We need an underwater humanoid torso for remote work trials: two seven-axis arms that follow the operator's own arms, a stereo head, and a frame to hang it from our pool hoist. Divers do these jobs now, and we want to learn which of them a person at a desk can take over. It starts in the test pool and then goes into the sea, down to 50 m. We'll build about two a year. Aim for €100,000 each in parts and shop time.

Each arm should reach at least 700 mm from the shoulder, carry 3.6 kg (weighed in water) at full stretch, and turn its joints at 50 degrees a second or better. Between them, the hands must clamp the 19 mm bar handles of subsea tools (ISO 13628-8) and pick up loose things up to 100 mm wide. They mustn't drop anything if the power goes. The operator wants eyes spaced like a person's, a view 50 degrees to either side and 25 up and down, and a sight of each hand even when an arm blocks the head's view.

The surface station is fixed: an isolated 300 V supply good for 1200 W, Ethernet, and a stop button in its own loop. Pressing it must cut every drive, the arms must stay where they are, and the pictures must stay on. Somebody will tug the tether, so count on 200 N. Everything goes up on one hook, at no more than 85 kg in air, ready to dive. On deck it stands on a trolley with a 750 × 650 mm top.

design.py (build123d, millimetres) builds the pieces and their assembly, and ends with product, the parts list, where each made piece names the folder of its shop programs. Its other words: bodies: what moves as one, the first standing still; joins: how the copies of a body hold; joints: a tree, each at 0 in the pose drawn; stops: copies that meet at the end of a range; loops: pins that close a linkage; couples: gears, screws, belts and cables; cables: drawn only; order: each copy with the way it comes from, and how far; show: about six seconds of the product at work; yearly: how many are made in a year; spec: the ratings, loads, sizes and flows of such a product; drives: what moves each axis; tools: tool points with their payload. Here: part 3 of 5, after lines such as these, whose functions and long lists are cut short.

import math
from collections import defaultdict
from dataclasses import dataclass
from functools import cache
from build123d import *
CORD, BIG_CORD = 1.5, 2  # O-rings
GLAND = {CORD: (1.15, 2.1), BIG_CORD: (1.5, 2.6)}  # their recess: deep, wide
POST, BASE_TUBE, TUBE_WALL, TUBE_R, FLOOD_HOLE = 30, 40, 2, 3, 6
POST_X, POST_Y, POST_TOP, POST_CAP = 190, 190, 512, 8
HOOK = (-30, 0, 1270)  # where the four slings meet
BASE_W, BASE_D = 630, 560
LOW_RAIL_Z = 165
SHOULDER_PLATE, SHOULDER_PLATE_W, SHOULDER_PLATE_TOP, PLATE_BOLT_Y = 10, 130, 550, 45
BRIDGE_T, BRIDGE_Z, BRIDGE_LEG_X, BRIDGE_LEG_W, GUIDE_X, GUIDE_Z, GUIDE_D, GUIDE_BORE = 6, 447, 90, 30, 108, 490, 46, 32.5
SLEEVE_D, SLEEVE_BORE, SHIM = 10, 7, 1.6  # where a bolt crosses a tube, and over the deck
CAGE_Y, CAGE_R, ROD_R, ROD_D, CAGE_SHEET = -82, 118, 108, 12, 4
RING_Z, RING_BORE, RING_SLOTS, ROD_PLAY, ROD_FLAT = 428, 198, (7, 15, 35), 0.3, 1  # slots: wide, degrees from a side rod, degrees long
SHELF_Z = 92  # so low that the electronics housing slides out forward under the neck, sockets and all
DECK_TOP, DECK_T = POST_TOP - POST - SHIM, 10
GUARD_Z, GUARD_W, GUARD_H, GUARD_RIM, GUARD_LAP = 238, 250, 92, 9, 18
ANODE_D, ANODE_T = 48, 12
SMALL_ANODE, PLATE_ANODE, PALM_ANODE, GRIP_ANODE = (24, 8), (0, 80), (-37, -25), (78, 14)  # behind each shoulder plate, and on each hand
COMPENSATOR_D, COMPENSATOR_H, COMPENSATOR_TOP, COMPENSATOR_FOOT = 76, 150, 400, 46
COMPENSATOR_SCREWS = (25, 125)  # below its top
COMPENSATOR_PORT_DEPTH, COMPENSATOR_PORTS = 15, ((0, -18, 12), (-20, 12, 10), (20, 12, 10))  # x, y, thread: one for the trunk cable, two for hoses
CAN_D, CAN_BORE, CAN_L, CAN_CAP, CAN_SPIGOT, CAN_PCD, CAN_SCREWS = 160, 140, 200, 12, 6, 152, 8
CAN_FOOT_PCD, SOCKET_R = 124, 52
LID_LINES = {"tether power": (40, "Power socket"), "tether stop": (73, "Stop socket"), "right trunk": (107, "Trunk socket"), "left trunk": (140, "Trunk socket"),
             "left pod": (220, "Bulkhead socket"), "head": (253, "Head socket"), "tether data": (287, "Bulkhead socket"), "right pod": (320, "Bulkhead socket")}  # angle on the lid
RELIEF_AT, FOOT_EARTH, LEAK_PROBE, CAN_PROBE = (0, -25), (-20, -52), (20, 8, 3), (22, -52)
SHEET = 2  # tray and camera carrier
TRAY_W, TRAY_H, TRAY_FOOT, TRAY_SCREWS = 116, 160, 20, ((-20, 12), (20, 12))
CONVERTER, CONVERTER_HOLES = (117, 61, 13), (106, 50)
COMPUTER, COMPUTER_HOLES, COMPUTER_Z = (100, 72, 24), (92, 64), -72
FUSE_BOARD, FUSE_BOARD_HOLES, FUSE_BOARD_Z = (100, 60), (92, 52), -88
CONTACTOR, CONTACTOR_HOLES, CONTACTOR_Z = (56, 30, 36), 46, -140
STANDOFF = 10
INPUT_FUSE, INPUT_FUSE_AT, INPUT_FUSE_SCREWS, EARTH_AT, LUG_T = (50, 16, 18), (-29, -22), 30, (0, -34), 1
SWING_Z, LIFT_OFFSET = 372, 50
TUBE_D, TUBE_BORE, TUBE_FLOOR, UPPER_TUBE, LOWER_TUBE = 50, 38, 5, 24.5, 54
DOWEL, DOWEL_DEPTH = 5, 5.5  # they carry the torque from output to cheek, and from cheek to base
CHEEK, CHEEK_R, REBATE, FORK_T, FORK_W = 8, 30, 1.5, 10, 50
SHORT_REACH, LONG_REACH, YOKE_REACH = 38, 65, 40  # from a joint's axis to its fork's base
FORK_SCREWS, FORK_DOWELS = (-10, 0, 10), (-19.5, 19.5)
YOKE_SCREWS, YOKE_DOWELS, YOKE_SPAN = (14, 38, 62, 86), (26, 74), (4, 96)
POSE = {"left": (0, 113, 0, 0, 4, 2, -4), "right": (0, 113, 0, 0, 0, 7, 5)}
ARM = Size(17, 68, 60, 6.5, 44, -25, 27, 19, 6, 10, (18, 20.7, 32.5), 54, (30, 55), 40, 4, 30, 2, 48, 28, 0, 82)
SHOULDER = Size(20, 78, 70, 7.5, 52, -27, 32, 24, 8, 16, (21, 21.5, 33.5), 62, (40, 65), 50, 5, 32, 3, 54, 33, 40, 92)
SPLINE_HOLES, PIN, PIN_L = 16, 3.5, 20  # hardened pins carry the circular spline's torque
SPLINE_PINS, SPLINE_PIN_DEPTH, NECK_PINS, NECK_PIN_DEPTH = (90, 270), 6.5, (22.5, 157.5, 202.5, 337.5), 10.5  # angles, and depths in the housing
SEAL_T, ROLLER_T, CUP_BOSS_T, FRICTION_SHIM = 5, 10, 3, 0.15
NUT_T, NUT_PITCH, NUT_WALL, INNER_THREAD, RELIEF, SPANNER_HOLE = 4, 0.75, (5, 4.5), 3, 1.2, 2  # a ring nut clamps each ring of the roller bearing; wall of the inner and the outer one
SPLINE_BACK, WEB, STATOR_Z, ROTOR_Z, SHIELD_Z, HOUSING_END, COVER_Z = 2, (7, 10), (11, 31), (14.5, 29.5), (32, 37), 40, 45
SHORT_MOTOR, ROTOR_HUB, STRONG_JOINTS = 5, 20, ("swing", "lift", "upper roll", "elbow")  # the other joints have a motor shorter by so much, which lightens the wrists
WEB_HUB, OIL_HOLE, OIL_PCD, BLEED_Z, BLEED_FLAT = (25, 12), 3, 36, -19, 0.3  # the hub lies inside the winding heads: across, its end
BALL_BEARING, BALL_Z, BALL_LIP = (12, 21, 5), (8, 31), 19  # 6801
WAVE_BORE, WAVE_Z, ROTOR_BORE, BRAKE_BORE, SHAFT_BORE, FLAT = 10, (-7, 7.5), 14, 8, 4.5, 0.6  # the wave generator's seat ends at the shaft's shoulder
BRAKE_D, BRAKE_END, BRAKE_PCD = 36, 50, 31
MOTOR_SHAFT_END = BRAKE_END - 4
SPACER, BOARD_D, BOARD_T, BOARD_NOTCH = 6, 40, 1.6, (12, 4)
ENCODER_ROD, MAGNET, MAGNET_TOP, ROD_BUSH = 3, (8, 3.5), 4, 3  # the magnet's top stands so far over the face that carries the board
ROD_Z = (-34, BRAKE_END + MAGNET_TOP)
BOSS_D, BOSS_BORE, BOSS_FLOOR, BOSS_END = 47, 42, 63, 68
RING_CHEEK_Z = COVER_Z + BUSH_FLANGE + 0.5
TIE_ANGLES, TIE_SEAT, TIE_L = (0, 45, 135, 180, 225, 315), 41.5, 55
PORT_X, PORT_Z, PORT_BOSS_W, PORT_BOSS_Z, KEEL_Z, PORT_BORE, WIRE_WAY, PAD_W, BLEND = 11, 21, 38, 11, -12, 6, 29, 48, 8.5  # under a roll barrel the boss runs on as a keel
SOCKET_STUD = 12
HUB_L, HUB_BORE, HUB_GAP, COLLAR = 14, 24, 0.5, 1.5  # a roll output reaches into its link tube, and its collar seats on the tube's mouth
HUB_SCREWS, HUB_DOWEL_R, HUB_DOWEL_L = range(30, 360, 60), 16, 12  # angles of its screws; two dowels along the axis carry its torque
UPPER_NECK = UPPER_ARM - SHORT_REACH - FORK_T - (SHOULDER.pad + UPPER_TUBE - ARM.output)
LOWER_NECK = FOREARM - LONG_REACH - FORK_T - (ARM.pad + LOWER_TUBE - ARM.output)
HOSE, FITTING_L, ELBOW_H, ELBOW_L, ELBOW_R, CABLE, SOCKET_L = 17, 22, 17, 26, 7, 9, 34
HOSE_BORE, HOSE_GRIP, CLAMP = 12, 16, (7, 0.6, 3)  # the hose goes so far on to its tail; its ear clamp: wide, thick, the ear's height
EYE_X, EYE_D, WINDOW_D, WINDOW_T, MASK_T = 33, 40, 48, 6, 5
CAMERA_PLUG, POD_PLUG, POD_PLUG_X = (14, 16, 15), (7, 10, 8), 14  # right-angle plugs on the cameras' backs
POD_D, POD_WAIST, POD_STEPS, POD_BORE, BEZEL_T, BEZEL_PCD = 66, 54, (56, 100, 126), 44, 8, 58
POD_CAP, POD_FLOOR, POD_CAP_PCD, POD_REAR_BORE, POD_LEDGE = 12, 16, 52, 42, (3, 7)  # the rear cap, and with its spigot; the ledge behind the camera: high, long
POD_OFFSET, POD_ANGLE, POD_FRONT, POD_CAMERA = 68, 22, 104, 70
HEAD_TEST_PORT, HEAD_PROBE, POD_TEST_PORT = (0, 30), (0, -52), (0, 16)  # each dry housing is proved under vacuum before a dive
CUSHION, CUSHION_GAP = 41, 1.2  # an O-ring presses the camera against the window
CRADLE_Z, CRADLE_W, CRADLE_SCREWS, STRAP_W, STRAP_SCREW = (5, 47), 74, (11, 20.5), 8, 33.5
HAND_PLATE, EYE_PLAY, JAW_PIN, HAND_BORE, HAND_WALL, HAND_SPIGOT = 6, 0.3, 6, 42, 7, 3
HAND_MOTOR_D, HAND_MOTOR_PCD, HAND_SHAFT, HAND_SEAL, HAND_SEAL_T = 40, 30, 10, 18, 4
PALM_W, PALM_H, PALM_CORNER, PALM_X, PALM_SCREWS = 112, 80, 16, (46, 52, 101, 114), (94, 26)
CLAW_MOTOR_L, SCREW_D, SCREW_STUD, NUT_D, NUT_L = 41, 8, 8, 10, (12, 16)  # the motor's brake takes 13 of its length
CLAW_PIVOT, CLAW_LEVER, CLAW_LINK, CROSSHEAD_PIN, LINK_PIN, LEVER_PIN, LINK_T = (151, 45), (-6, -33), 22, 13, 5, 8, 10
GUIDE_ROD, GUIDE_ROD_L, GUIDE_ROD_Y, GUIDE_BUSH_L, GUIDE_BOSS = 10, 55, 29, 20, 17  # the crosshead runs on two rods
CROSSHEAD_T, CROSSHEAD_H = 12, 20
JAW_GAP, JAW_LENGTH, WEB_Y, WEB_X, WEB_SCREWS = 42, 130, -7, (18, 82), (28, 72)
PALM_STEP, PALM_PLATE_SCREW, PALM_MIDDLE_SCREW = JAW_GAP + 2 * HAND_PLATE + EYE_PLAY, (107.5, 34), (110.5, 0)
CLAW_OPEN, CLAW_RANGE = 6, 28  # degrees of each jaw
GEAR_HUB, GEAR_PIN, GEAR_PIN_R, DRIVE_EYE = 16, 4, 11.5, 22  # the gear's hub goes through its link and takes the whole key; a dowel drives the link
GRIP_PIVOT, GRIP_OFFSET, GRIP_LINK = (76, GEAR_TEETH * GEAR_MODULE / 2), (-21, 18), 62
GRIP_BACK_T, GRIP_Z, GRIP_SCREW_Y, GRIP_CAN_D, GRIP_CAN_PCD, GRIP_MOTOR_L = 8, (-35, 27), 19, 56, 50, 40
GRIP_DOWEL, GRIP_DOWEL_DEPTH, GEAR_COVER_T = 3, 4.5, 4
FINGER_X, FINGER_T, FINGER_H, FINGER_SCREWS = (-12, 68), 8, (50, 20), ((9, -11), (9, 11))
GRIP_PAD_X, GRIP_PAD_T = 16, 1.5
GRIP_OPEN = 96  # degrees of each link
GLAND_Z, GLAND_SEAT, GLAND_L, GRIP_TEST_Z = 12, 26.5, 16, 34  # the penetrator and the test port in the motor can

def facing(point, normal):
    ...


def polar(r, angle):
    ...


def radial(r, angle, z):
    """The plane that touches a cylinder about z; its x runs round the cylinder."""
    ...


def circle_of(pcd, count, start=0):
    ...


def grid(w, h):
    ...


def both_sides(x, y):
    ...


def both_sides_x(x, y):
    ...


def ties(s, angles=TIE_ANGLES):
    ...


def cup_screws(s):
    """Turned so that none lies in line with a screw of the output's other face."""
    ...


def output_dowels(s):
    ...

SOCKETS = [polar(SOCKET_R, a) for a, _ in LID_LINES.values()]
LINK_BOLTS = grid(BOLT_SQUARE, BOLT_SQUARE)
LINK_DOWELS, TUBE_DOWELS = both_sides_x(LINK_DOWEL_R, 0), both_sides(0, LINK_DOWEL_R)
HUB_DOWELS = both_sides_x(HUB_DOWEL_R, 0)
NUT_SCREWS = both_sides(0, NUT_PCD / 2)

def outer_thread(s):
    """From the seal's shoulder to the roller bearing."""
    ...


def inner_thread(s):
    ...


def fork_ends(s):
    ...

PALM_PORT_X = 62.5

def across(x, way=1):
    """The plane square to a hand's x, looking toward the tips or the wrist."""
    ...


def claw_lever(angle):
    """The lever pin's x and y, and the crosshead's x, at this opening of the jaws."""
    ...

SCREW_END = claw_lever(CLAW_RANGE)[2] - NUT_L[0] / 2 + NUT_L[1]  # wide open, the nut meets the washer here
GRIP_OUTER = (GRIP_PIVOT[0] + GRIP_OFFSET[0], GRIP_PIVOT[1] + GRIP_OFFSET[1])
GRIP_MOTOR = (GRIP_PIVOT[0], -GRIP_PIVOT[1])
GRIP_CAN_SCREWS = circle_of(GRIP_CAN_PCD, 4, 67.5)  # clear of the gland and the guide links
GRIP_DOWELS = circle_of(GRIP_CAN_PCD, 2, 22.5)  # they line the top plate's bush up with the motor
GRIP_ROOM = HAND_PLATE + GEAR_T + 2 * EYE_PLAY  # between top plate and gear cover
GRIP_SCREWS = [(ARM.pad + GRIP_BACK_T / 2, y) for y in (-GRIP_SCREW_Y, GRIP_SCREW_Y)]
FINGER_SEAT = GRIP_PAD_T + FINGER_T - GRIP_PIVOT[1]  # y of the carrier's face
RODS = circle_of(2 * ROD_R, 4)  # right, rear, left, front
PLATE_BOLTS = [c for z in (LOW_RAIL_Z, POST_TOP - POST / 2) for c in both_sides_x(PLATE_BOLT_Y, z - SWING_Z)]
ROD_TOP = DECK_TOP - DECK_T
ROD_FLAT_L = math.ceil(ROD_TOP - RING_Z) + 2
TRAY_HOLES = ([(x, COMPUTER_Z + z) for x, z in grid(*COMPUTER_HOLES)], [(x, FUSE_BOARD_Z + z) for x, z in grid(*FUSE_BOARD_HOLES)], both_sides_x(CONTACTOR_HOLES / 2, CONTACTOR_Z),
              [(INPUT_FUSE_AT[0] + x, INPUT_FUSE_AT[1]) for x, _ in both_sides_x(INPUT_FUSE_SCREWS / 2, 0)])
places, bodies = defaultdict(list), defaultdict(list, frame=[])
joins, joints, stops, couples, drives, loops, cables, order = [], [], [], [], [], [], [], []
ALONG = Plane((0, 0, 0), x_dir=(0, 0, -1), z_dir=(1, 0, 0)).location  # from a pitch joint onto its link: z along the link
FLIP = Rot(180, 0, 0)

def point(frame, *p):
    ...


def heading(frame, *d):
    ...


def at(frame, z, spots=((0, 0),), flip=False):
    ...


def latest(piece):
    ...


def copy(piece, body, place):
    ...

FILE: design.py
class Bench:
    """Steps of assembly: of the whole robot, or of a group that is built aside."""

    def __init__(self, name=None):
        self.name, self.steps = name, [] if name else order

    def step(self, names, way, travel):
        self.steps.append({"put": names, "from": way, "travel": travel} if self.steps else {"put": names})
        return names[0]

    def put(self, piece, body, spots, travel=60, way=(0, 0, 1)):
        """way: where it comes from, in the copy's own coordinates."""
        spots = spots if isinstance(spots, list) else [spots]
        return self.step([copy(piece, body, spot) for spot in spots], heading(spots[0], *way), travel)

    def pressed(self, piece, body, spots, holder, travel=15):
        self.put(piece, body, spots, travel)
        join("press", holder, *bodies[body][-len(spots):])

    def each(self, piece, body, spots, travel=30):
        return [self.put(piece, body, spot, travel) for spot in spots]

    def pair(self, pieces, spot, travel=60, way=(0, 0, 1), turned_by=0):
        """The fixed and the moving part of one unit."""
        names = [copy(*pieces[0], spot), copy(*pieces[1], spot * Rot(0, 0, turned_by))]
        self.step(names, heading(spot, *way), travel)
        return names

    def take(self, group, frame, way, travel=150):
        self.steps.append({"group": group.name, "steps": group.steps})
        self.steps.append({"put": ["@" + group.name], "from": heading(frame, *way), "travel": travel})


def join(kind, a, *others):
    joins.extend([a, b, kind] for b in others)


def hinge(name, on, moves, frame, span=None, **more):
    joints.append({"name": name, "type": "hinge", "on": on, "moves": moves, "at": point(frame, 0, 0, 0), "axis": heading(frame, 0, 0, -1), **({"range": list(span)} if span else {}), **more})


WAYS = {sign + axis: tuple(float(sign + "1") * (axis == a) for a in "xyz") for sign in "+-" for axis in "xyz"}
BLACK, RED, BLUE, GREY, GREEN, YELLOW, PURPLE = "black rubber", "red plastic", "blue plastic", "grey plastic", "green plastic", "#d9dc6e plastic", "#5b4bb0 plastic"


def wire(d, colour, body, frame, *stations):
    """A lead on one body. stations: (x, y, z, the way in which it runs there)."""
    cables.append({"d": d, "finish": colour, "through": [[body, point(frame, x, y, z), heading(frame, *WAYS.get(way, way))] for x, y, z, way in stations]})


def coil(r, angles, heights, centre=(0, 0)):
    """The stations of a service loop, from one angle and height to another."""
    (a, b), (low, high) = angles, heights
    count, way = math.ceil(abs(b - a) / 45), math.copysign(90, b - a)
    steps = [(a + (b - a) * k / count, low + (high - low) * k / count) for k in range(count + 1)]
    return [(centre[0] + polar(r, u)[0], centre[1] + polar(r, u)[1], z, (*polar(r * math.radians(abs(b - a)), u + way), high - low)) for u, z in steps]


# Ratio, rated N m, peak N m, degrees a second. Rated and peak are the motor's at 70 % efficiency in oil, and within the gear's limits for average and repeated torque.
# Stretched level with its payload under water, where it works, an arm asks 66 N m of the lift and 40.2 of upper roll and elbow.
# On deck, with its hoses and oil, it asks 86 and 50.5: under peak, and for as long as the windings' thermistors allow.
RATING, SHORT_RATED = {SHOULDER: (120, 64, 107, 60), ARM: (120, 40, 70, 75)}, 30
# The brake's clutch slips at this torque, N m. It holds 114 and 67 N m at the joint, 1.3 times the loaded arm on deck;
# a stop from full speed puts at most 163 and 96 N m on the gears, which bear 191 and 112 for a moment.
BRAKES = {SHOULDER: ("Shoulder brake", 0.95), ARM: ("Brake", 0.56)}
ports, drops = {}, {}  # of each joint: where its inlet and its outlet hose start; of each hand: its lead to the board
hose_ends = []  # the hoses go on when a whole limb stands

STRAIGHT = {None: ("Hose fitting", FITTING_L), "penetrator": ("Cable penetrator", GLAND_L), "socket": ("Trunk socket", SOCKET_L), "plug": ("Port plug", 0)}


def hose_port(bench, body, seat, elbow=None, lined=False):
    """Screws a hose tail into the seat, and returns where its hose starts; elbow: the angle at which that leaves, or a kind of STRAIGHT;
    lined: the bore gets a liner against chafing."""
    if lined and elbow != "plug":
        bench.put("Port liner", body, seat, 25)
    if elbow in STRAIGHT:
        piece, end = STRAIGHT[elbow][0], seat * Pos(0, 0, STRAIGHT[elbow][1])
    else:
        seat = seat * Rot(0, 0, elbow)
        piece, end = "Elbow fitting", seat * Pos(ELBOW_L, 0, ELBOW_H) * Rot(0, 90, 0) * Rot(0, 0, 90)  # the clamp's ear looks away from the port
    tail = bench.put(piece, body, seat, 20)
    if "fitting" in piece:
        hose_ends.append((tail, body, end))
    return body, end


def plug_hoses(bench):
    """The leads that stand out of each tail are plugged to the hose's; the plugs slide into the hose, and that goes on to the tail."""
    while hose_ends:
        tail, body, end = hose_ends.pop(0)
        hose = bench.put("Hose end", body, end, HOSE_GRIP + 1)
        join("clamp", hose, tail, bench.put("Hose clamp", body, end, HOSE_GRIP))


def out_through(body, seat, elbow):
    """The stations of a lead that leaves through a fitting into its hose."""
    if elbow in STRAIGHT:
        return [[body, point(seat, 0, 0, STRAIGHT[elbow][1]), heading(seat, 0, 0, 1)]] * (elbow != "plug")
    seat = seat * Rot(0, 0, elbow)
    return [[body, point(seat, x, 0, z), heading(seat, *WAYS[way])] for x, z, way in ((0, ELBOW_H - ELBOW_R, "+z"), (ELBOW_R, ELBOW_H, "+x"), (ELBOW_L, ELBOW_H, "+x"))]


def prolong(cable, inlet=(), outlet=()):
    """Carries a lead on through the fittings at its ends."""
    cable["through"] = [[body, place, [-v + 0.0 for v in way]] for body, place, way in inlet[::-1]] + cable["through"] + list(outlet)


def board_stack(bench, body, frame, screws, shaft, turns):
    """The encoder's magnet on the end of the shaft, whose body turns, and the driver board over it on two spacers."""
    posts = circle_of(BRAKE_PCD, 2)
    bench.pressed("Encoder magnet", turns, [frame * Pos(0, 0, MAGNET_TOP - MAGNET[1])], shaft, 20)
    bench.put("Board spacer", body, at(frame, 0, posts), 20)
    bench.put("Driver board", body, frame * Pos(0, 0, SPACER), 20)
    bench.put(screws, body, at(frame, SPACER + BOARD_T, posts), 30)


def anode(bench, body, face, spot):
    """A small anode on a bare seat, under the face's z = 0."""
    bench.put("Small anode", body, at(face, 0, [spot], True), 10)
    bench.put("Screw M4x14", body, at(face, -SMALL_ANODE[1], [spot], True), 15)


def bushed(piece, body, place, sleeve, spots, z=0):
    """A link or a plate, with its bushes pressed in beforehand."""
    group = Bench(f"{piece.lower()} {len(places[piece]) + 1}")
    group.pressed(sleeve, body, at(place, z, spots), group.put(piece, body, place))
    return group


def joint_module(name, s, pieces, on, moves, frame, angle, span, fixed_case=False, elbows=(0, None)):
    """Builds one joint aside, wired and closed. Returns its bench and the frame that moves; pieces: housing, nose, output, cover."""
    moved = frame * Rot(0, 0, -angle)
    (case, h), (driven, o) = ((on, frame), (moves, moved)) if fixed_case else ((moves, moved), (on, frame))
    h = h if fixed_case else h * Rot(0, 0, -s.pad_angle)
    n, size, spin, back, ratio = s.gear, "Shoulder" if s is SHOULDER else "Arm", name + " rotor", (0, 0, -1), RATING[s][0]
    less = 0 if name.endswith(STRONG_JOINTS) else SHORT_MOTOR
    motor = f"{n} short" if less else n

    bench = Bench(name)
    nose_ = bench.put(pieces[1], case, h)
    bench.pair([(f"Roller bearing {n} outer", case), (f"Roller bearing {n} inner", driven)], h * Pos(0, 0, s.bearing_z), 25, back)
    bench.put(f"Outer nut {n}", case, h * Pos(0, 0, s.bearing_z - NUT_T), 15, back)
    join("press", nose_, bench.put(f"Shaft seal {n}", case, h * Pos(0, 0, outer_thread(s)[0] - SEAL_T), 15, back))
    flange = bench.put(pieces[2], driven, o, 30, back)
    bench.put(f"Inner nut {n}", driven, o * Pos(0, 0, inner_thread(s)[0]), 35)
    bench.put(f"Friction shim {n}", driven, o, 30)
    cup = bench.put(f"Flexspline {n}", driven, o, 30)
    bench.put("Cup screw", driven, at(o, s.cup_face + CUP_BOSS_T, cup_screws(s)), 40)
    stem = bench.put("Encoder rod", driven, o * Pos(0, 0, ROD_Z[0]), 40)
    join("glue", flange, stem)
    join("glue", nose_, *bench.each("Spline pin", case, at(h, SPLINE_BACK + SPLINE_PIN_DEPTH - PIN_L, ties(s, SPLINE_PINS)), 15))
    bench.put(f"Circular spline {n}", case, h, 20)  # in plain view, over the flexspline while that is still round

    core, balls = Bench(spin), [("Motor bearing outer", case), ("Motor bearing inner", spin)]
    shaft = core.put("Motor shaft", spin, h)
    magnets = core.put(f"Rotor {motor}", spin, h, 35)
    first, second = core.pair(balls, h * Pos(0, 0, BALL_Z[0]), 20, back), core.pair(balls, h * Pos(0, 0, BALL_Z[1]), 20)
    join("press", shaft, first[1], second[1], core.put("Rod bush", spin, h * Pos(0, 0, MOTOR_SHAFT_END - ROD_BUSH), 10))

    rear = Bench(name + " motor")
    barrel = rear.put(pieces[0], case, h * Rot(0, 0, s.pad_angle))
    if "neck" in pieces[3]:
        rear.pressed("Spline pin", case, at(h, SHIELD_Z[0] - NECK_PIN_DEPTH, ties(s, NECK_PINS)), barrel, 25)
    winding = rear.put(f"Stator {motor}", case, h, 35)
    rear.take(core, h, (0, 0, 1), 55)
    join("glue", barrel, winding, first[0])
    rear.put(f"{size} shield", case, h, 25)
    if s.wave_end < WAVE_Z[1]:
        rear.put("Shim ring", spin, h * Pos(0, 0, s.wave_end), 40, back)
    wave = rear.put(f"Wave generator {n}", spin, h, 40, back)
    join("glue", shaft, magnets, wave)
    rear.put(f"O-ring {s.spline}", case, h * Pos(0, 0, s.seam + GLAND[CORD][1] / 2), 10, back)
    bench.take(rear, h, (0, 0, 1), 90)  # the wave generator enters last, while the shaft's rear end is turned by hand
    bench.pair([(BRAKES[s][0], case), (BRAKES[s][0] + " disc", spin)], h, 20)
    seats = [h * Plane((x, s.port, PORT_Z), x_dir=(1, 0, 0), z_dir=(0, 1, 0)).location for x in (PORT_X, -PORT_X)]
    ports[name] = [hose_port(bench, case, seat, elbow, True) for seat, elbow in zip(seats, elbows)]
    board_stack(bench, case, h * Pos(0, 0, BRAKE_END), "Screw M2.5x25", stem, driven)
    module_wiring(s, case, h, less, *[out_through(case, seat, elbow) for seat, elbow in zip(seats, elbows)])
    bench.put(f"O-ring {s.spline}", case, h * Pos(0, 0, HOUSING_END - GLAND[CORD][1] / 2), 30)
    bench.put(pieces[3], case, h, 30)
    bench.put("Tie screw", case, at(h, TIE_SEAT, ties(s)), 105)
    if "cover" in pieces[3]:
        bench.put("Bleed plug", case, h * Pos(0, 0, BOSS_END), 10)
    if "Roll" in pieces[0]:
        bench.put("Bleed screw", case, h * radial(s.barrel / 2 - BLEED_FLAT, 270, BLEED_Z).location, 10)

    hinge(name, on, moves, frame, (span[0] - angle, span[1] - angle))
    hinge(spin, case, spin, h)
    couples.append({"follows": spin, "drive": name, "ratio": -ratio if fixed_case else ratio, "between": [wave, cup], "unit": True})
    drives.append({"joint": name, "by": [winding, magnets], "rated": SHORT_RATED if less else RATING[s][1], "peak": RATING[s][2], "speed": RATING[s][3], "brake": True})
    return bench, moved


MOTOR_PLUG = ((9.5, -3, 1.4, "-y"), (9.5, -14, 2.5, "-y"), (4.75, -18.8, 3.8, "-x"), (0, -14, 5, "+y"))  # under the board, from the face that carries it
BRAKE_LEAD = ((13.5, 9, 0.4, "+y"), (12.3, 14.8, 2.5, "+y"), (9.4, 17.7, 3.7, "-x"), (6.5, 14.8, 4.5, "-y"))
OVER_BOARD = SPACER + BOARD_T + 1.3
BUS_IN = (0, 14.5, OVER_BOARD, "-y")  # the mouth of J1

def module_wiring(s, body, h, less, inlet, outlet):
    """The trunk runs unbroken from port to port, in a loop through the shield's window. A tap, crimped on inside the inlet, takes only this joint's own current to its board."""
    back, level, stator = h * Pos(0, 0, BRAKE_END), PORT_Z - BRAKE_END, STATOR_Z[1] - BRAKE_END
    rise = [(PORT_X, s.port, level, (0, -1, 0)), (PORT_X, s.spline / 2 + 1.5, level, (0, -1, 0)), (9, s.stator / 2 + 1, stator + 1, (-1, 0, 3))]
    wire(1.5, RED, body, back, *rise[1 if outlet else 0:2], (8, s.stator / 2 - 0.1, stator, (-1, -1.5 if s is ARM else -3, 4)), (3, 19.3, -5.5, "+z"), (3, 19.3, 3.7, "+z"), (1.5, *BUS_IN[1:]))
    if outlet:
        wire(1.5, RED, body, back, *rise, (0, s.stator / 2 - 0.5, stator + 9, "-x"), *[(-x, y, z, (u, -v, -w)) for x, y, z, (u, v, w) in rise[::-1]])
    prolong(cables[-1], inlet, outlet)
    wire(1.5, BLUE, body, back, (0, 19.6, stator - less, "+z"), (0, 19.6, -2.8, "+z"), (1.2, 14.2, 2.4, (1, -3, 0)), *MOTOR_PLUG)
    wire(0.8, GREY, body, back, (-7.2, 18.8, stator - less, "+z"), (-7, 18.6, 1, "+z"), (-6, 15.1, 4.5, "-y"))
    wire(0.8, BLACK, body, back, *BRAKE_LEAD)


def hand_wiring(body, back, port):
    """From the port to the board, and from the motor's back to its plugs."""
    wire(1.5, RED, body, back, (0, port, 3.3, "-y"), (0, 24.5, 3.3, "-y"), BUS_IN)
    drops[body] = cables[-1]
    wire(1.5, BLUE, body, back, (9.5, 6, 0.8, "-y"), *MOTOR_PLUG)
    wire(0.8, GREY, body, back, (-12.5, 9, 0.4, "+y"), (-11.3, 14.8, 2.5, "+y"), (-8.4, 17.7, 3.7, "+x"), (-5.5, 14.8, 4.5, "-y"))
    wire(0.8, BLACK, body, back, *BRAKE_LEAD)


def bolt_on(bench, piece, holder, body, face, seat, screws="Screw M5x12", place=None):
    """A link on the holder's face (z = 0): two dowels, the piece, and four screws whose heads bear at z = seat."""
    bench.pressed("Dowel 6x10", body, at(face, -DOWEL_DEPTH, TUBE_DOWELS if "tube" in piece else LINK_DOWELS), latest(holder))
    bench.step([copy(piece, body, place or face)], heading(face, 0, 0, 1), 20)
    bench.put(screws, body, at(face, seat, LINK_BOLTS), 70)


def on_output(bench, s, piece, body, o, thickness, place=None):
    """A cheek or the yoke on an output flange."""
    bench.pressed("Dowel 5x10", body, at(o, s.output + DOWEL_DEPTH, output_dowels(s), True), latest("Pitch output" if s is ARM else "Shoulder output"))
    bench.put(piece, body, place or o * Pos(0, 0, s.output - thickness), 15, (0, 0, -1))
    bench.put("Sunk screw M4x12" if s is ARM else "Sunk screw M5x16", body, at(o, s.output - thickness, circle_of(s.screw_pcd, 6), True), 25)


FORK_BASES = {"Yoke": "Yoke base", "Short": "Fork base", "Long": "Long fork base"}


def close_fork(bench, s, kind, body, fork, reach):
    """The drive cheek's dowels and screws, then the ring cheek with its bush."""
    rows, pins = ([(-reach - FORK_T / 2, y) for y in row] for row in ((YOKE_SCREWS, YOKE_DOWELS) if s is SHOULDER else (FORK_SCREWS, FORK_DOWELS)))
    base, (a, b) = latest(FORK_BASES[kind]), fork_ends(s)
    bench.pressed("Dowel 5x10", body, at(fork, a + DOWEL_DEPTH, pins, True), base)
    bench.put("Button screw M5x16", body, at(fork, s.output - CHEEK, rows, True), 25)
    side = Bench(f"ring cheek {len(places['Trunnion bush']) + 1}")
    join("press", side.put(f"{kind} ring cheek", body, fork * Pos(0, 0, RING_CHEEK_Z)), side.put("Trunnion bush", body, fork * Pos(0, 0, RING_CHEEK_Z), 15, (0, 0, -1)))
    bench.take(side, fork, (0, 0, 1), 30)
    bench.pressed("Dowel 5x10", body, at(fork, b - DOWEL_DEPTH, pins), base)
    bench.put("Button screw M5x16", body, at(fork, RING_CHEEK_Z + CHEEK, rows), 25)


FORK_BASE = Plane((0, 0, 0), x_dir=(0, 0, 1), z_dir=(1, 0, 0)).location
PITCH_PIECES = ("Pitch housing", "Arm nose", "Pitch output", "Pitch cover")


def pitch_joint(name, kind, holder, on, moves, face, angle, span, elbows=(0, None)):
    """A fork on the face of the link before, and the barrel in it. Returns the next link's frame: x along it."""
    reach = SHORT_REACH if kind == "Short" else LONG_REACH
    fork = face * Pos(0, 0, FORK_T + reach) * ALONG.inverse()
    bolt_on(robot, FORK_BASES[kind], holder, on, face, FORK_T - 5.2, place=fork * Pos(-reach - FORK_T, 0, 0) * FORK_BASE)
    bench, link = joint_module(name, ARM, PITCH_PIECES, on, moves, fork, angle, span, elbows=elbows)
    on_output(bench, ARM, f"{kind} drive cheek", on, fork, CHEEK)
    robot.take(bench, fork, (0, 0, -1), 120)
    close_fork(robot, ARM, kind, on, fork, reach)
    return link


def hub_tube(bench, piece, holder, body, face, length):
    """A link tube on a barrel's pad, with its two O-rings and the dowels for the hub."""
    deep, wide = GLAND[CORD]
    bench.put(f"O-ring {ARM.track}", body, face * Pos(0, 0, deep / 2), 10)
    bolt_on(bench, piece, holder, body, face, TUBE_FLOOR)
    bench.pressed("Dowel 6x12", body, at(face, length - HUB_L - HUB_GAP - DOWEL_DEPTH, HUB_DOWELS), latest(piece), 25)
    bench.put(f"O-ring {ARM.track}", body, face * Pos(0, 0, length - wide / 2), 10)


def hub_screws(bench, body, o):
    """The hub slides on to the dowels, and six screws hold it on its collar."""
    bench.each("Sealing sunk screw M4x10", body, [o * radial(TUBE_D / 2, a, ARM.output - HUB_L / 2).location for a in HUB_SCREWS], 15)


def roll_joint(name, part, holder, on, moves, face, angle, span, pod_side=0):
    """A link tube on a barrel's pad, and the roll joint in it. Returns the joint's frame."""
    length = UPPER_TUBE if part == "Upper" else LOWER_TUBE
    hub_tube(robot, f"{part} tube", holder, on, face, length)
    o = face * Pos(0, 0, length - ARM.output)
    bench, h = joint_module(name, ARM, ("Roll housing", "Arm nose", "Roll output", f"{part} neck"), on, moves, o, angle, span, elbows=(-90, None))
    for side in {-1, 1} - {pod_side}:
        bench.put("Blanking screw", moves, [h * radial(ARM.barrel / 2, 270 + side * POD_ANGLE, z).location for z in CRADLE_SCREWS], 10)
    robot.take(bench, o, (0, 0, 1), 30)
    hub_screws(robot, on, o)
    return h


def window(bench, body, face):
    bench.put("Window", body, face * Pos(0, 0, -WINDOW_T), 15)
    bench.put(f"O-ring {WINDOW_D}", body, face * Pos(0, 0, -GLAND[CORD][1] / 2), 10)


def pod(side, body, axis):
    robot.put("Pod cradle", body, axis, 20, (0, 1, 0))
    robot.put("Sunk screw M4x12", body, [axis * facing((0, -0.5 - POD_WAIST / 2, z), (0, 1, 0)).location for z in CRADLE_SCREWS], 40)
    bench, mouth = Bench(side + " pod"), axis * Pos(0, 0, POD_FRONT)
    shell = bench.put("Pod body", body, mouth)
    bench.put(f"O-ring {CUSHION}", body, mouth * Pos(0, 0, -WINDOW_T - POD_CAMERA - CUSHION_GAP / 2), 85)
    bench.put("Pod camera", body, mouth * Pos(0, 0, -WINDOW_T), 85)
    window(bench, body, mouth)
    bench.put("Pod bezel", body, mouth, 10)
    bench.put("Button screw M3x16", body, at(mouth, BEZEL_T, circle_of(BEZEL_PCD, 6)), 25)
    cap, rear = Bench(side + " pod cap"), mouth * Pos(0, 0, -POD_STEPS[2]) * Rot(0, 180, 0)
    cap.put("Pod cap", body, rear)
    cap.put("Pod socket", body, socket := rear * Pos(0, 0, POD_CAP), 30)
    cap.put("Pod plug", body, at(rear, POD_CAP, [POD_TEST_PORT]), 15)
    bench.put(f"O-ring {POD_REAR_BORE}", body, rear * Pos(0, 0, -GLAND[CORD][1] / 2), 10)
    bench.take(cap, rear, (0, 0, 1), 15)
    bench.put("Screw M3x16", body, at(rear, POD_CAP - 3.5, circle_of(POD_CAP_PCD, 6)), 25)
    robot.take(bench, axis, (0, 1, 0), 45)
    straps = (CRADLE_Z[0] + STRAP_W / 2, CRADLE_Z[1] - STRAP_W / 2)
    for z in straps:
        join("clamp", robot.put("Pod strap", body, axis * Pos(0, 0, z), 40, (0, 1, 0)), shell)
    robot.put("Screw M3x10", body, [axis * facing((x, 4.5, z), (0, 1, 0)).location for x in (-STRAP_SCREW, STRAP_SCREW) for z in straps], 45)
    plug, floor = -WINDOW_T - POD_CAMERA - POD_PLUG[2] / 2, POD_FLOOR - POD_CAP - POD_STEPS[2]  # the lead, 220 mm, lies in two turns, and is plugged in with the cap held aside
    wire(2, GREY, body, mouth, (POD_PLUG_X, POD_PLUG[1] / 2, plug, (-1, 3, 0)), *coil(POD_PLUG_X + 1, (90, 720), (plug - 2, floor + 22)),
         (9, 9, floor + 16, (-6, 1, -5)), (0, 0, floor, "-z"))
    ports[side + " pod"] = (body, socket * Pos(0, 0, SOCKET_L))


def hand_drive(bench, kind, body, spin, face, length, moving, port, turned_by=0):
    """Gearmotor, board and seal in a hand's housing; z = 0 is the wall's outside, and z looks out."""
    inner = face * Pos(0, 0, -HAND_WALL)
    names = bench.pair([(f"{kind} motor", body), (moving, spin)], inner, 105, (0, 0, -1), turned_by)
    bench.put("Sealing sunk screw M3x12", body, at(face, 0, circle_of(HAND_MOTOR_PCD, 4, 45)), 45)
    oiled = kind == "Claw"  # the palm's seal holds oil in; the gripper's can is dry, and its seal faces the water
    seal = bench.put("Hand seal", body, face * (FLIP if oiled else Pos(0, 0, -HAND_SEAL_T)), 45, (0, 0, -1 if oiled else 1))
    board_stack(bench, body, inner * Pos(0, 0, -length) * FLIP, "Screw M2.5x12", names[1], spin)
    hand_wiring(body, inner * Pos(0, 0, -length) * FLIP, port)
    return *names, seal


def claw(hand):
    body, half = "left hand", JAW_GAP / 2
    outward = lambda x: hand * across(x).location
    bolt_on(robot, "Palm lid", "Pitch housing", body, outward(ARM.pad), 5, "Sealing screw M5x12", hand)
    bench = Bench("claw")
    palm, guides = bench.put("Palm", body, hand), both_sides_x(GUIDE_ROD_Y, 0)
    bench.pressed("Dowel 10x55", body, at(outward(PALM_X[2]), 0, guides), palm, 20)
    ports["left hand"] = [hose_port(bench, body, seat := hand * Pos(PALM_PORT_X, 0, -PALM_H / 2) * FLIP, 0, True)]  # its lead is plugged in while the palm is open
    motor, spindle, seal = hand_drive(bench, "Claw", body, "claw screw", outward(PALM_X[3]), CLAW_MOTOR_L, "Lead screw", PALM_H / 2)
    join("press", palm, seal)
    prolong(drops[body], out_through(body, seat, 0))
    bench.put(f"O-ring {HAND_BORE}", body, outward(PALM_X[1] + GLAND[CORD][1] / 2), 10, (0, 0, -1))
    bench.put("Bleed plug", body, hand * Pos(PALM_PORT_X, 0, PALM_H / 2), 10)
    robot.take(bench, hand, (1, 0, 0), 20)
    robot.put("Screw M5x16", body, at(outward(PALM_X[1] + 10), 0, grid(*PALM_SCREWS)), 60)
    anode(robot, body, outward(PALM_X[0]), PALM_ANODE)

    x, y, slide = claw_lever(CLAW_OPEN)
    jaws = Bench("claw jaws")
    head = jaws.put("Crosshead", "claw nut", hand * Pos(slide, 0, 0))
    nut = jaws.put("Lead nut", "claw nut", outward(slide - NUT_L[0] / 2), 20)
    jaws.put("Screw M3x10", "claw nut", at(outward(slide - NUT_L[0] / 2), NUT_L[1], NUT_SCREWS), 20)
    jaws.pressed("Guide bush", "claw nut", at(outward(slide - CROSSHEAD_T / 2), 0, guides), head, 25)
    pivots = []
    for name, side in (("front", hand), ("rear", hand * FLIP)):
        jaw, link, turned_ = f"{name} jaw", f"{name} claw link", side * Pos(*CLAW_PIVOT) * Rot(0, 0, CLAW_OPEN)
        pin = side * Pos(slide, CROSSHEAD_PIN, 0)
        jaws.put("Claw link", link, pin * Rot(0, 0, math.degrees(math.atan2(y - CROSSHEAD_PIN, x - slide))) * Pos(0, 0, -LINK_T / 2), 30, (1, 0, 0))
        join("press", jaws.put("Dowel 5x20", "claw nut", pin * Pos(0, 0, -CROSSHEAD_H / 2), 45), head)
        finger = Bench(jaw)
        finger.put("Jaw web", jaw, turned_)
        plates = [finger.put("Jaw plate", jaw, turned_ * Pos(0, 0, z), 10, (0, 0, way)) for z, way in ((half, 1), (-half - HAND_PLATE, -1))]
        for way in (1, -1):
            finger.put("Button screw M4x14", jaw, at(turned_, way * (half + HAND_PLATE), [(s, WEB_Y) for s in WEB_SCREWS], way < 0), 20)
        jaws.take(finger, side, (0, 1, 0), 70)
        join("press", jaws.put("Dowel 8x50", jaw, side * Pos(x, y, -25), 60), *plates)
        pivots.append((jaw, turned_))
        hinge(jaw, body, jaw, turned_ * FLIP)
        hinge(link, "claw nut", link, pin)
        loops.append({"between": [link, jaw], "at": point(side, x, y, 0), "axis": heading(side, 0, 0, 1)})
    robot.take(jaws, hand, (1, 0, 0), 45)
    washer = robot.put("Stop washer", "claw screw", outward(SCREW_END), 15)
    robot.put("Lock nut M5", "claw screw", outward(SCREW_END + 1), 15)
    for side in (hand, hand * FLIP):
        robot.take(bushed("Palm plate", body, side * Pos(0, 0, PALM_STEP / 2), "Pivot bush", both_sides(*CLAW_PIVOT)), side, (0, 0, 1), 12)
        robot.put("Button screw M5x16", body, at(side, PALM_STEP / 2 + HAND_PLATE, both_sides(*PALM_PLATE_SCREW)), 25)
        robot.put("Button screw M4x12", body, at(side, PALM_STEP / 2 + HAND_PLATE, [PALM_MIDDLE_SCREW]), 25)
    for jaw, turned_ in pivots:
        robot.each("Shoulder screw", jaw, [turned_ * flip * Pos(0, 0, half + 2 * HAND_PLATE + EYE_PLAY) for flip in (Location(), FLIP)], 20)
    shut, wide = (round(claw_lever(a)[2] - slide, 2) for a in (0, CLAW_RANGE))
    joints.insert(len(joints) - 4, {"name": "claw", "type": "slide", "on": body, "moves": "claw nut", "at": point(hand, slide, 0, 0), "axis": heading(hand, 1, 0, 0), "range": [shut, wide]})
    stops.append({"joint": "claw", "at": wide, "between": [nut, washer]})
    hinge("claw screw", body, "claw screw", outward(slide))
    couples.append({"follows": "claw screw", "drive": "claw", "ratio": 180, "between": [spindle, nut], "unit": True})
    drives.append({"joint": "claw", "by": [motor, spindle], "rated": 1200, "peak": 1600, "speed": 3, "brake": True})  # the brake keeps the grip, should the screw not lock itself; rated, each jaw clamps a handle with 480 N


def gripper(hand):
    body, (low, high), plate = "right hand", GRIP_Z, HAND_PLATE
    pad, motor_axis, link_z = hand * across(ARM.pad).location, hand * Pos(*GRIP_MOTOR), high + plate + EYE_PLAY / 2
    bolt_on(robot, "Gripper back", "Pitch housing", body, pad, GRIP_BACK_T - 5.2, "Screw M5x10", hand)
    bench = Bench("gripper drive")
    can = bench.put("Gripper can", body, motor_axis * Pos(0, 0, low))
    ports["right hand"] = [hose_port(bench, body, seat := motor_axis * radial(GLAND_SEAT, 90, low + GLAND_Z).location, "penetrator")]  # its lead is plugged in while the can is open
    motor, shaft, seal = hand_drive(bench, "Gripper", body, "front drive link", motor_axis * Pos(0, 0, high) * Rot(0, 0, 180), GRIP_MOTOR_L, "Gripper shaft", GLAND_SEAT, 180 - GRIP_OPEN)
    join("press", can, seal)
    prolong(drops[body], out_through(body, seat, "penetrator"))
    bench.pressed("Dowel 3x10", body, at(motor_axis, high - GRIP_DOWEL_DEPTH, GRIP_DOWELS), can)
    bench.take(bushed("Gripper top", body, hand * Pos(0, 0, high), "Shaft bush", both_sides(*GRIP_PIVOT)), hand, (0, 0, 1), 35)
    bench.put("Sunk screw M3x12", body, at(motor_axis, high + plate, GRIP_CAN_SCREWS), 35)
    bench.put(f"O-ring {HAND_BORE}", body, motor_axis * Pos(0, 0, low + GLAND[CORD][1] / 2), 10, (0, 0, -1))
    bench.put("Gripper bottom", body, hand * Pos(0, 0, low), 15, (0, 0, -1))
    bench.put("Sunk screw M3x12", body, at(motor_axis, low - plate, GRIP_CAN_SCREWS, True), 20)
    bench.put("Bleed plug", body, motor_axis * radial(GLAND_SEAT, 90, low + GRIP_TEST_Z).location, 10)
    anode(bench, body, hand * Pos(0, 0, low - plate), GRIP_ANODE)
    robot.take(bench, hand, (1, 0, 0), 20)
    robot.put("Button screw M4x14", body, at(hand, low - plate, GRIP_SCREWS, True), 20)
    gears = []
    for name, side in (("front", -1), ("rear", 1)):
        link, guide, finger = f"{name} drive link", f"{name} guide link", f"{name} finger"
        inner, outer = (hand * Pos(x, side * y, 0) * Rot(0, 0, side * GRIP_OPEN) for x, y in (GRIP_PIVOT, GRIP_OUTER))
        keyed = Bench(link)
        if side > 0:
            keyed.put("Idle shaft", link, inner * Pos(0, 0, high))
            keyed.put("Key", link, inner * Pos(0, 0, high + plate + EYE_PLAY), 10, (0, 1, 0))
            robot.take(keyed, hand, (0, 0, 1), 30)
        else:
            robot.put("Key", link, inner * Pos(0, 0, high + plate + EYE_PLAY), 8, (0, 1, 0))
        crank, lever = bushed("Drive link", link, inner * Pos(0, 0, link_z), "Pivot bush", [(GRIP_LINK, 0)]), latest("Drive link")
        gears.append(crank.put("Gripper gear", link, inner * Pos(0, 0, link_z + plate), 10))
        crank.pressed("Dowel 4x16", link, at(inner, link_z, [(GEAR_PIN_R, 0)]), gears[-1], 20)
        join("glue", gears[-1], lever)
        robot.take(crank, hand, (0, 0, 1), 25)
        for z, flip in ((high + plate, False), (low - plate, True)):
            level = at(outer, z, flip=flip)[0]
            robot.take(bushed("Guide link", guide, level * Pos(0, 0, EYE_PLAY / 2), "Pivot bush", [(0, 0), (GRIP_LINK, 0)]), level, (0, 0, 1), 15)
            robot.put("Shoulder screw", body, level * Pos(0, 0, plate + EYE_PLAY), 20)
        pin = inner * Pos(GRIP_LINK, 0, 0) * Rot(0, 0, -side * GRIP_OPEN)
        carrier = pin * Pos(0, 0, (low + high) / 2) * (Location() if side > 0 else FLIP)
        tip, back = Bench(finger), carrier * Plane((0, FINGER_SEAT - FINGER_T, 0), x_dir=(1, 0, 0), z_dir=(0, 1, 0)).location
        tip.put("Finger carrier", finger, carrier)
        blade = tip.put("Finger", finger, back, 10, (0, 0, -1))
        tip.put("Sunk screw M4x14", finger, at(back, 0, FINGER_SCREWS, True), 20)
        join("glue", tip.put("Grip pad", finger, back * Pos(0, 0, -GRIP_PAD_T), 10, (0, 0, -1)), blade)
        robot.take(tip, hand, (0, side, 0), 60)
        far = (GRIP_OFFSET[0], side * GRIP_OFFSET[1])
        robot.put("Shoulder screw", finger, at(pin, high + 2 * plate + EYE_PLAY, [(0, 0), far]), 20)
        robot.put("Shoulder screw", finger, at(pin, low - 2 * plate - EYE_PLAY, [far], True), 20)
        hinge("gripper" if side < 0 else link, body, link, inner, (-GRIP_OPEN, 2) if side < 0 else None)
        hinge(finger, link, finger, pin)
        hinge(guide, body, guide, outer)
        loops.append({"between": [guide, finger], "at": point(pin, *far, 0), "axis": heading(hand, 0, 0, 1)})
    robot.take(bushed("Gear cover", body, hand * Pos(0, 0, high + plate), "Cover bush", both_sides(*GRIP_PIVOT), GRIP_ROOM), hand, (0, 0, 1), 25)
    robot.put("Button screw M4x35", body, at(hand, high + plate + GRIP_ROOM + GEAR_COVER_T, GRIP_SCREWS), 40)
    couples.append({"follows": "rear drive link", "drive": "gripper", "ratio": -1, "between": gears[::-1]})
    drives.append({"joint": "gripper", "by": [motor, shaft], "rated": 8, "peak": 11, "speed": 60, "brake": True})  # 65 N a pad, 89 at peak; the brake keeps the grip without power


def arm(side):
    """The left arm is the right one turned half round."""
    left, pose = side == "left", POSE[side]
    root, x = Rot(0, 0, 180 * left), POST_X + POST / 2
    named = lambda *words: [f"{side} {w}" for w in words]
    yoke, shoulder, upper, elbow, fore, wrist, hand = named("yoke", "shoulder", "upper arm", "elbow link", "forearm", "wrist", "hand")
    wall = root * Plane((x, 0, SWING_Z), x_dir=(0, 1, 0), z_dir=(1, 0, 0)).location
    swing = wall * Pos(0, 0, SHOULDER_PLATE + SHOULDER.face) * FLIP
    bench, o = joint_module(f"{side} swing", SHOULDER, ("Shoulder housing", "Swing nose", "Shoulder output", "Shoulder cover"), "frame", yoke, swing, pose[0],
                            (-20, 90) if left else (-90, 20), True, (None, None))
    bench.put("Shoulder plate", "frame", wall, 25)
    bench.put("Sunk screw M6x16", "frame", at(wall, SHOULDER_PLATE, circle_of(SHOULDER.flange_pcd, 6)), 25)
    anode(bench, "frame", wall, PLATE_ANODE)
    robot.take(bench, wall, (0, 0, 1), 130)
    robot.put("Button screw M6x50", "frame", at(wall, SHOULDER_PLATE, PLATE_BOLTS), 60)
    robot.put("Lock nut M6", "frame", at(wall, -POST, PLATE_BOLTS, True), 15)
    on_output(robot, SHOULDER, "Yoke base", yoke, o, FORK_T, o * Pos(0, -LIFT_OFFSET, SHOULDER.output - FORK_T))

    fork = o * Pos(0, -LIFT_OFFSET, SHOULDER.output - FORK_T - YOKE_REACH) * ALONG
    bench, link = joint_module(f"{side} lift", SHOULDER, ("Shoulder housing", "Lift nose", "Shoulder output", "Shoulder cover"), yoke, shoulder, fork, pose[1] - 90,
                               (33 - 90, 138 - 90), elbows=(None, None))  # any lower, and the hoses under the arm meet the yoke
    on_output(bench, SHOULDER, "Yoke drive cheek", yoke, fork, CHEEK)
    robot.take(bench, fork, (0, 0, -1), 120)
    close_fork(robot, SHOULDER, "Yoke", yoke, fork, YOKE_REACH)
    ports[side] = link

    h = roll_joint(f"{side} upper roll", "Upper", "Shoulder housing", shoulder, upper, link * Pos(SHOULDER.pad, 0, 0) * ALONG, pose[2],
                   (-90, 150) if left else (-150, 90))  # past 90 the forearm turns in to the chest
    link = pitch_joint(f"{side} elbow", "Short", "Upper neck", upper, elbow, h * Pos(0, 0, UPPER_NECK), pose[3], (-10, 110))
    h = roll_joint(f"{side} forearm roll", "Lower", "Pitch housing", elbow, fore, link * Pos(ARM.pad, 0, 0) * ALONG, pose[4], (-90, 90), 1 if left else -1)
    link = pitch_joint(f"{side} wrist pitch", "Long", "Lower neck", fore, wrist, h * Pos(0, 0, LOWER_NECK), pose[5], (-45, 45), (65, 110) if left else (-30, None))
    link = pitch_joint(f"{side} wrist yaw", "Short", "Pitch housing", wrist, hand, link * Pos(ARM.pad, 0, 0) * ALONG * Rot(0, 0, 90 if left else -90), pose[6], (-30, 30), (None, 90) if left else ("penetrator", -100))
    ports[f"{side} wrist yaw"].reverse()
    pod(side, fore, h * Rot(0, 0, 180 + (POD_ANGLE if left else -POD_ANGLE)) * Pos(0, POD_OFFSET, 0))
    link = link if left else link * FLIP
    (claw if left else gripper)(link)
    plug_hoses(robot)
    return link


def frame():
    """Welded of stainless tube, TIG; the cage is welded into it."""
    body, lying, sideways = "frame", lambda *p: Pos(*p), lambda *p: Pos(*p) * Rot(0, 0, 90)
    put = lambda piece, place, way=(0, 0, 1), travel=60: robot.step([copy(piece, body, place)], list(way), travel)
    z, edge = BASE_TUBE / 2, (BASE_D - BASE_TUBE) / 2
    sides = [put("Base side", sideways(x * (BASE_W - BASE_TUBE) / 2, 0, z)) for x in (-1, 1)]
    rails = {y: put("Base rail", lying(0, y, z)) for y in (-edge, -POST_Y, CAGE_Y, POST_Y, edge)}
    for rail in rails.values():
        join("weld", rail, *sides)
    posts = {c: put("Post", Pos(*c, (POST_TOP + BASE_TUBE) / 2) * Rot(0, -90 * math.copysign(1, c[0]), 0) * Rot(180, 0, 0)) for c in grid(2 * POST_X, 2 * POST_Y)}
    for (x, y), post in posts.items():
        join("weld", post, rails[y], put("Post cap", Pos(x, y, POST_TOP)))
    for x in (-POST_X, POST_X):
        for z in (LOW_RAIL_Z, POST_TOP - POST / 2):
            rail, outward = put("Side rail", sideways(x, 0, z), way := (math.copysign(1, x), 0, 0)), Rot(0, 90, 0)
            join("weld", rail, posts[x, -POST_Y], posts[x, POST_Y], *[put("Bolt sleeve", Pos(x, y, z) * outward, way, 35) for y in (-PLATE_BOLT_Y, PLATE_BOLT_Y)])
    join("weld", put("Bridge", Pos(0, POST_Y + BRIDGE_T / 2, 0) * Rot(90, 0, 0), (0, 1, 0), 40), posts[-POST_X, POST_Y], posts[POST_X, POST_Y], rails[POST_Y])
    cage = Pos(0, CAGE_Y, 0)
    rods = [put("Side rod", cage * Pos(*RODS[k], ROD_TOP)) for k in (0, 2)]
    shelf, hoop = put("Shelf", cage * Pos(0, 0, SHELF_Z), travel=380), put("Cage ring", cage * Pos(0, 0, RING_Z))
    rear = put("Rear rod", cage * Pos(*RODS[1], ROD_TOP), travel=400)
    join("weld", rails[CAGE_Y], *rods)
    join("weld", shelf, rear, *rods)
    join("weld", hoop, rear, *rods)
    middle = lying(0, -POST_Y, POST_TOP - POST / 2)
    join("weld", put("Front rail", middle, (0, -1, 0)), posts[-POST_X, -POST_Y], posts[POST_X, -POST_Y], put("Bolt sleeve", middle, travel=35))
    toward_hook = lambda x, y: Rot(0, 0, math.degrees(math.atan2(HOOK[1] - y, HOOK[0] - x)))  # each cap is dressed until its eye, screwed home, stands in the plane of its sling
    robot.put("Lifting eye", body, [Pos(x, y, POST_TOP + POST_CAP) * toward_hook(x, y) for x, y in posts], 20)
    join("snap", robot.put("Grommet", body, Pos(-GUIDE_X, POST_Y + BRIDGE_T / 2, GUIDE_Z) * Rot(90, 0, 0), 20), latest("Bridge"))
    ports["tether"] = gland = Pos(GUIDE_X, POST_Y + BRIDGE_T / 2, GUIDE_Z) * Rot(-90, 0, 0)
    robot.put("Tether gland", body, gland, 20)
    robot.put("Gland nut", body, gland * Pos(0, 0, -BRIDGE_T) * FLIP, 15)
    for x in (-BRIDGE_LEG_X, BRIDGE_LEG_X):
        bench, place = Bench(f"compensator {x}"), Pos(x, POST_Y - BRIDGE_T / 2 - COMPENSATOR_FOOT, COMPENSATOR_TOP)
        bench.put("Compensator", body, place)
        seats = at(place, -COMPENSATOR_H, [c[:2] for c in COMPENSATOR_PORTS], True)
        kinds = ("socket", None, None) if x < 0 else ("socket", "plug", None)
        ports["left compensator" if x < 0 else "right compensator"] = [hose_port(bench, body, seat, kind) for seat, kind in zip(seats, kinds)]
        (u, v, _), floor = COMPENSATOR_PORTS[0], COMPENSATOR_PORT_DEPTH - COMPENSATOR_H
        for (a, b, _), seat, kind in zip(COMPENSATOR_PORTS, seats, kinds):
            if kind is None:
                wire(2.2, RED, body, place, (u, v, SOCKET_STUD - COMPENSATOR_H, "+z"), ((u + a) / 2, (v + b) / 2, floor + 16, (a - u, b - v, 0)), (a, b, floor - 2, "-z"))
                prolong(cables[-1], outlet=out_through(body, seat, kind))
        robot.take(bench, place, (0, -1, 0), 15)
        robot.put("Button screw M6x16", body, [Pos(x, POST_Y + BRIDGE_T / 2, COMPENSATOR_TOP - down) * Rot(-90, 0, 0) for down in COMPENSATOR_SCREWS], 25)
    plug_hoses(robot)


def belly_guard():
    """It goes on last, from below, and hangs on the bolt through front rail and deck."""
    body, bench, deck = "frame", Bench("belly guard"), Pos(0, CAGE_Y, ROD_TOP)
    guard = Pos(0, CAGE_Y - ROD_R - ROD_D / 2, GUARD_Z) * Rot(90, 0, 0)
    join("weld", bench.put("Front rod", body, at(deck, 0, RODS[3:])), bench.put("Belly guard", body, guard, 30))
    bench.put("Anode", body, guard * Pos(0, 0, CAGE_SHEET), 20)
    bench.put("Bolt M12x30", body, guard * Pos(0, 0, CAGE_SHEET + ANODE_T), 40)
    bench.put("Nut M12", body, guard * FLIP, 25)
    order.append({"group": bench.name, "steps": bench.steps})
    order.append({"put": ["@" + bench.name], "path": [[0, 0, -ROD_FLAT_L - 5], [0, -60, 0]]})
    robot.put("Shim", body, at(deck, DECK_T, RODS[3:]), 30, (0, -1, 0))
    robot.put("Button screw M6x50", body, at(deck, DECK_T + SHIM + POST, RODS[3:]), 55)

def electronics():
    """The closed housing slides on to its shelf from the front. It comes out the same way, with neck and arms in place, and is opened on the bench."""
    body, bench, rim = "frame", Bench("electronics housing"), circle_of(CAN_PCD, CAN_SCREWS, 22.5)
    tube = Pos(0, CAGE_Y, SHELF_Z + CAGE_SHEET + CAN_CAP + 5)
    foot, lid, inside = tube * FLIP, tube * Pos(0, 0, CAN_L), tube * Pos(0, 0, CAN_SPIGOT)
    bench.put("Can foot", body, foot)
    bench.put("Converter", body, inside, 20)
    bench.put("Screw M3x20", body, at(inside, CONVERTER[2], grid(*CONVERTER_HOLES)), 25)
    bench.put("Earth lug", body, at(inside, 0, [FOOT_EARTH]), 10)
    bench.put("Screw M4x8", body, at(inside, LUG_T, [FOOT_EARTH]), 25)
    join("glue", bench.put("Leak probe", body, at(inside, 0, [CAN_PROBE]), 15), latest("Can foot"))
    bench.put(f"O-ring {CAN_BORE}", body, tube * Pos(0, 0, GLAND[BIG_CORD][1] / 2), 30)
    bench.put("Can tube", body, tube, 30)
    bench.put("Screw M4x20", body, at(foot, CAN_CAP, rim), 30)
    bench.put(f"O-ring {CAN_BORE}", body, lid * Pos(0, 0, -GLAND[BIG_CORD][1] / 2), 10)
    rack, tray = Bench("tray"), lid * Pos(0, 0, -CAN_SPIGOT) * Rot(0, 0, 180)
    rack.put("Can lid", body, lid)
    rack.put("Tray", body, tray, 20, (0, 0, -1))
    rack.put("Screw M4x8", body, at(tray, -SHEET, [(x, -SHEET - y) for x, y in TRAY_SCREWS], True), 170)
    behind, before = tray * Plane.XZ.location * Rot(0, 180, 0), tray * Pos(0, -SHEET, 0) * Plane.XZ.location  # the sheet's faces: y is height, z looks out
    rack.put("Earth lug", body, at(tray, 0, [EARTH_AT], True), 10)
    rack.put("Screw M4x8", body, at(tray, -LUG_T, [EARTH_AT], True), 170)
    rack.put("Input fuse", body, before * Pos(*INPUT_FUSE_AT), 20)
    rack.put("Button screw M3x6", body, at(before, -SHEET, TRAY_HOLES[3], True), 10)
    for piece, face, other, z, holes, flange in (("Computer", behind, before, COMPUTER_Z, TRAY_HOLES[0], 2), ("Fuse board", before, behind, FUSE_BOARD_Z, TRAY_HOLES[1], BOARD_T), ("Contactor", before, behind, CONTACTOR_Z, TRAY_HOLES[2], 2)):
        rack.put("Standoff", body, at(face, 0, holes), 15)
        rack.put("Button screw M3x6", body, at(other, 0, holes), 10)
    for piece, face, z, holes, flange in (("Computer", behind, COMPUTER_Z, TRAY_HOLES[0], 2), ("Fuse board", before, FUSE_BOARD_Z, TRAY_HOLES[1], BOARD_T), ("Contactor", before, CONTACTOR_Z, TRAY_HOLES[2], 2)):
        rack.put(piece, body, face * Pos(0, z, STANDOFF), 20)
        rack.put("Button screw M3x6", body, at(face, STANDOFF + flange, holes), 40)
    sockets = at(lid, CAN_CAP, SOCKETS)
    for socket, (_, kind) in zip(sockets, LID_LINES.values()):
        rack.put(kind, body, socket, 20)
    rack.put("Relief valve", body, at(lid, CAN_CAP, [RELIEF_AT]), 15)
    bench.take(rack, lid, (0, 0, 1), 190)
    bench.put("Screw M4x20", body, at(lid, CAN_CAP, rim), 50)
    robot.take(bench, lid, (0, -1, 0), 300)
    robot.put("Button screw M6x12", body, at(Pos(0, CAGE_Y, 0), SHELF_Z, circle_of(CAN_FOOT_PCD, 4, 45), True), 20)
    ports["can"] = {line: (body, socket * Pos(0, 0, SOCKET_L)) for line, socket in zip(LID_LINES, sockets)}
    ends, fuse = CAN_CAP + CAN_SPIGOT - SOCKET_STUD, (-SHEET - INPUT_FUSE[2], INPUT_FUSE_AT[1])
    tether, stop, right, left = [(-x, -y, ends, "-z") for x, y in SOCKETS[:4]]
    plug = lambda x, y, way="+y", high=14: (x, -SHEET - STANDOFF - BOARD_T - high, FUSE_BOARD_Z + y, way)
    converter, computer = 2 * CAN_SPIGOT - CAN_L + CONVERTER[2], COMPUTER_Z + COMPUTER[1] / 2
    wire(2.5, GREEN, body, tray, (tether[0] + 3.6, *tether[1:]), (-26, -34, -10, "+x"), (EARTH_AT[0] - 4.5, EARTH_AT[1], -LUG_T - 1.3, (3, 0, 1)))
    wire(4, YELLOW, body, tray, tether, (tether[0], *fuse, "+y"))
    # The four leads from the foot lie in service loops, so that they are plugged in, and a fuse is changed, with the tray standing clear of the tube
    floor, loop, (earth_x, earth_y), probe = 2 * CAN_SPIGOT - CAN_L, CAN_BORE / 2 - 6, [-v for v in FOOT_EARTH], [-v for v in CAN_PROBE]
    wire(4, YELLOW, body, tray, (-16, *fuse, "-y"), (-24, -38, -40, (-1, 0, -2)), (-48, -37, -90, "-z"), (-48, -37, -130, "-z"), *coil(loop, (190, 50), (-161, -161)),
         (48, 31, -161.5, (0, -12, -1)), (46, 16, converter, "-z"))
    wire(5, RED, body, tray, (-46, 8, converter, "+z"), (-48, 27, -154, (0, 8, 1)), *coil(loop, (125, -90), (-152, -152)), (-32, -44, -120, "+z"), (-32, -44, -100, "+z"), plug(-32, 4))
    wire(2.5, GREEN, body, tray, (earth_x - 4.5, earth_y, floor + LUG_T + 1.3, "-x"), (-6, 48, -165, "+z"), (15, 52, -144, "+x"), *coil(loop, (45, -65), (-144, -144)),
         (3, -63, -120, "+z"), (0, -58, -30, "+z"), (EARTH_AT[0], EARTH_AT[1] - 4.5, -LUG_T - 1.3, (0, 3, 1)))
    wire(1.5, GREY, body, tray, (*probe, floor + LEAK_PROBE[2], "+z"), (-22, 35, -160, (0, -1, 1)), (-24, 16, -147, "+z"), *coil(24, (170, -330), (-135, -119), (0, 29)),
         (24, 29, COMPUTER_Z - COMPUTER[1] / 2, "+z"))
    wire(5, RED, body, tray, plug(-12, 4, "-y"), (-12, -44, -100, "-z"), (-10, -41, CONTACTOR_Z + CONTACTOR[1] / 2, "-z"))
    wire(4, RED, body, tray, left, (33, -41, -56, "-z"), plug(32.5, 19))
    wire(4, RED, body, tray, right, (30, -48, -63, "-z"), plug(32.5, 5))
    wire(3, RED, body, tray, (left[0] + 3.6, *left[1:]), (41, -41, -82, "-z"), plug(32.5, -9))
    wire(2, GREY, body, tray, stop, (9, -33, -99, "-z"), plug(11, -23, high=7))
    wire(2, GREY, body, tray, plug(22, -23, "-y", 7), (26, -29, -119, "-z"), (26, -30, -130, "-z"), (18.5, -30, -137.5, "-x"))
    wire(2.5, RED, body, tray, plug(0, -23, "-y", 7), (-10, -30, -114, "-x"), (-45, -22, -120, (-2, 1, 0)), (-63, 0, -120, "+y"), (-43, 22, -120, "+x"), (-31, 22, COMPUTER_Z - COMPUTER[1] / 2, "+z"))
    for (x, y), line in list(zip(SOCKETS, LID_LINES))[4:]:
        for aside in (-2.1, 2.1) if line == "head" else (0,):
            wire(4, GREY, body, tray, (aside - x, -y, ends, "-z"), (aside - 0.8 * x, 27, computer, "-z"))
    for drop, (x, y, *_) in ((0, left), (4, right)):
        wire(2, BLUE, body, tray, (38 - drop, 17 + drop, computer, "+z"), (49, 15 + drop, -20 - drop, "+x"), (63, 0, -20 - drop, "-y"), (52 - 3 * drop, -21 - drop, -20 - drop, (-3, -2, 0)), (x, y + 3.2, -8, "+z"), (x, y + 3.2, ends, "+z"))
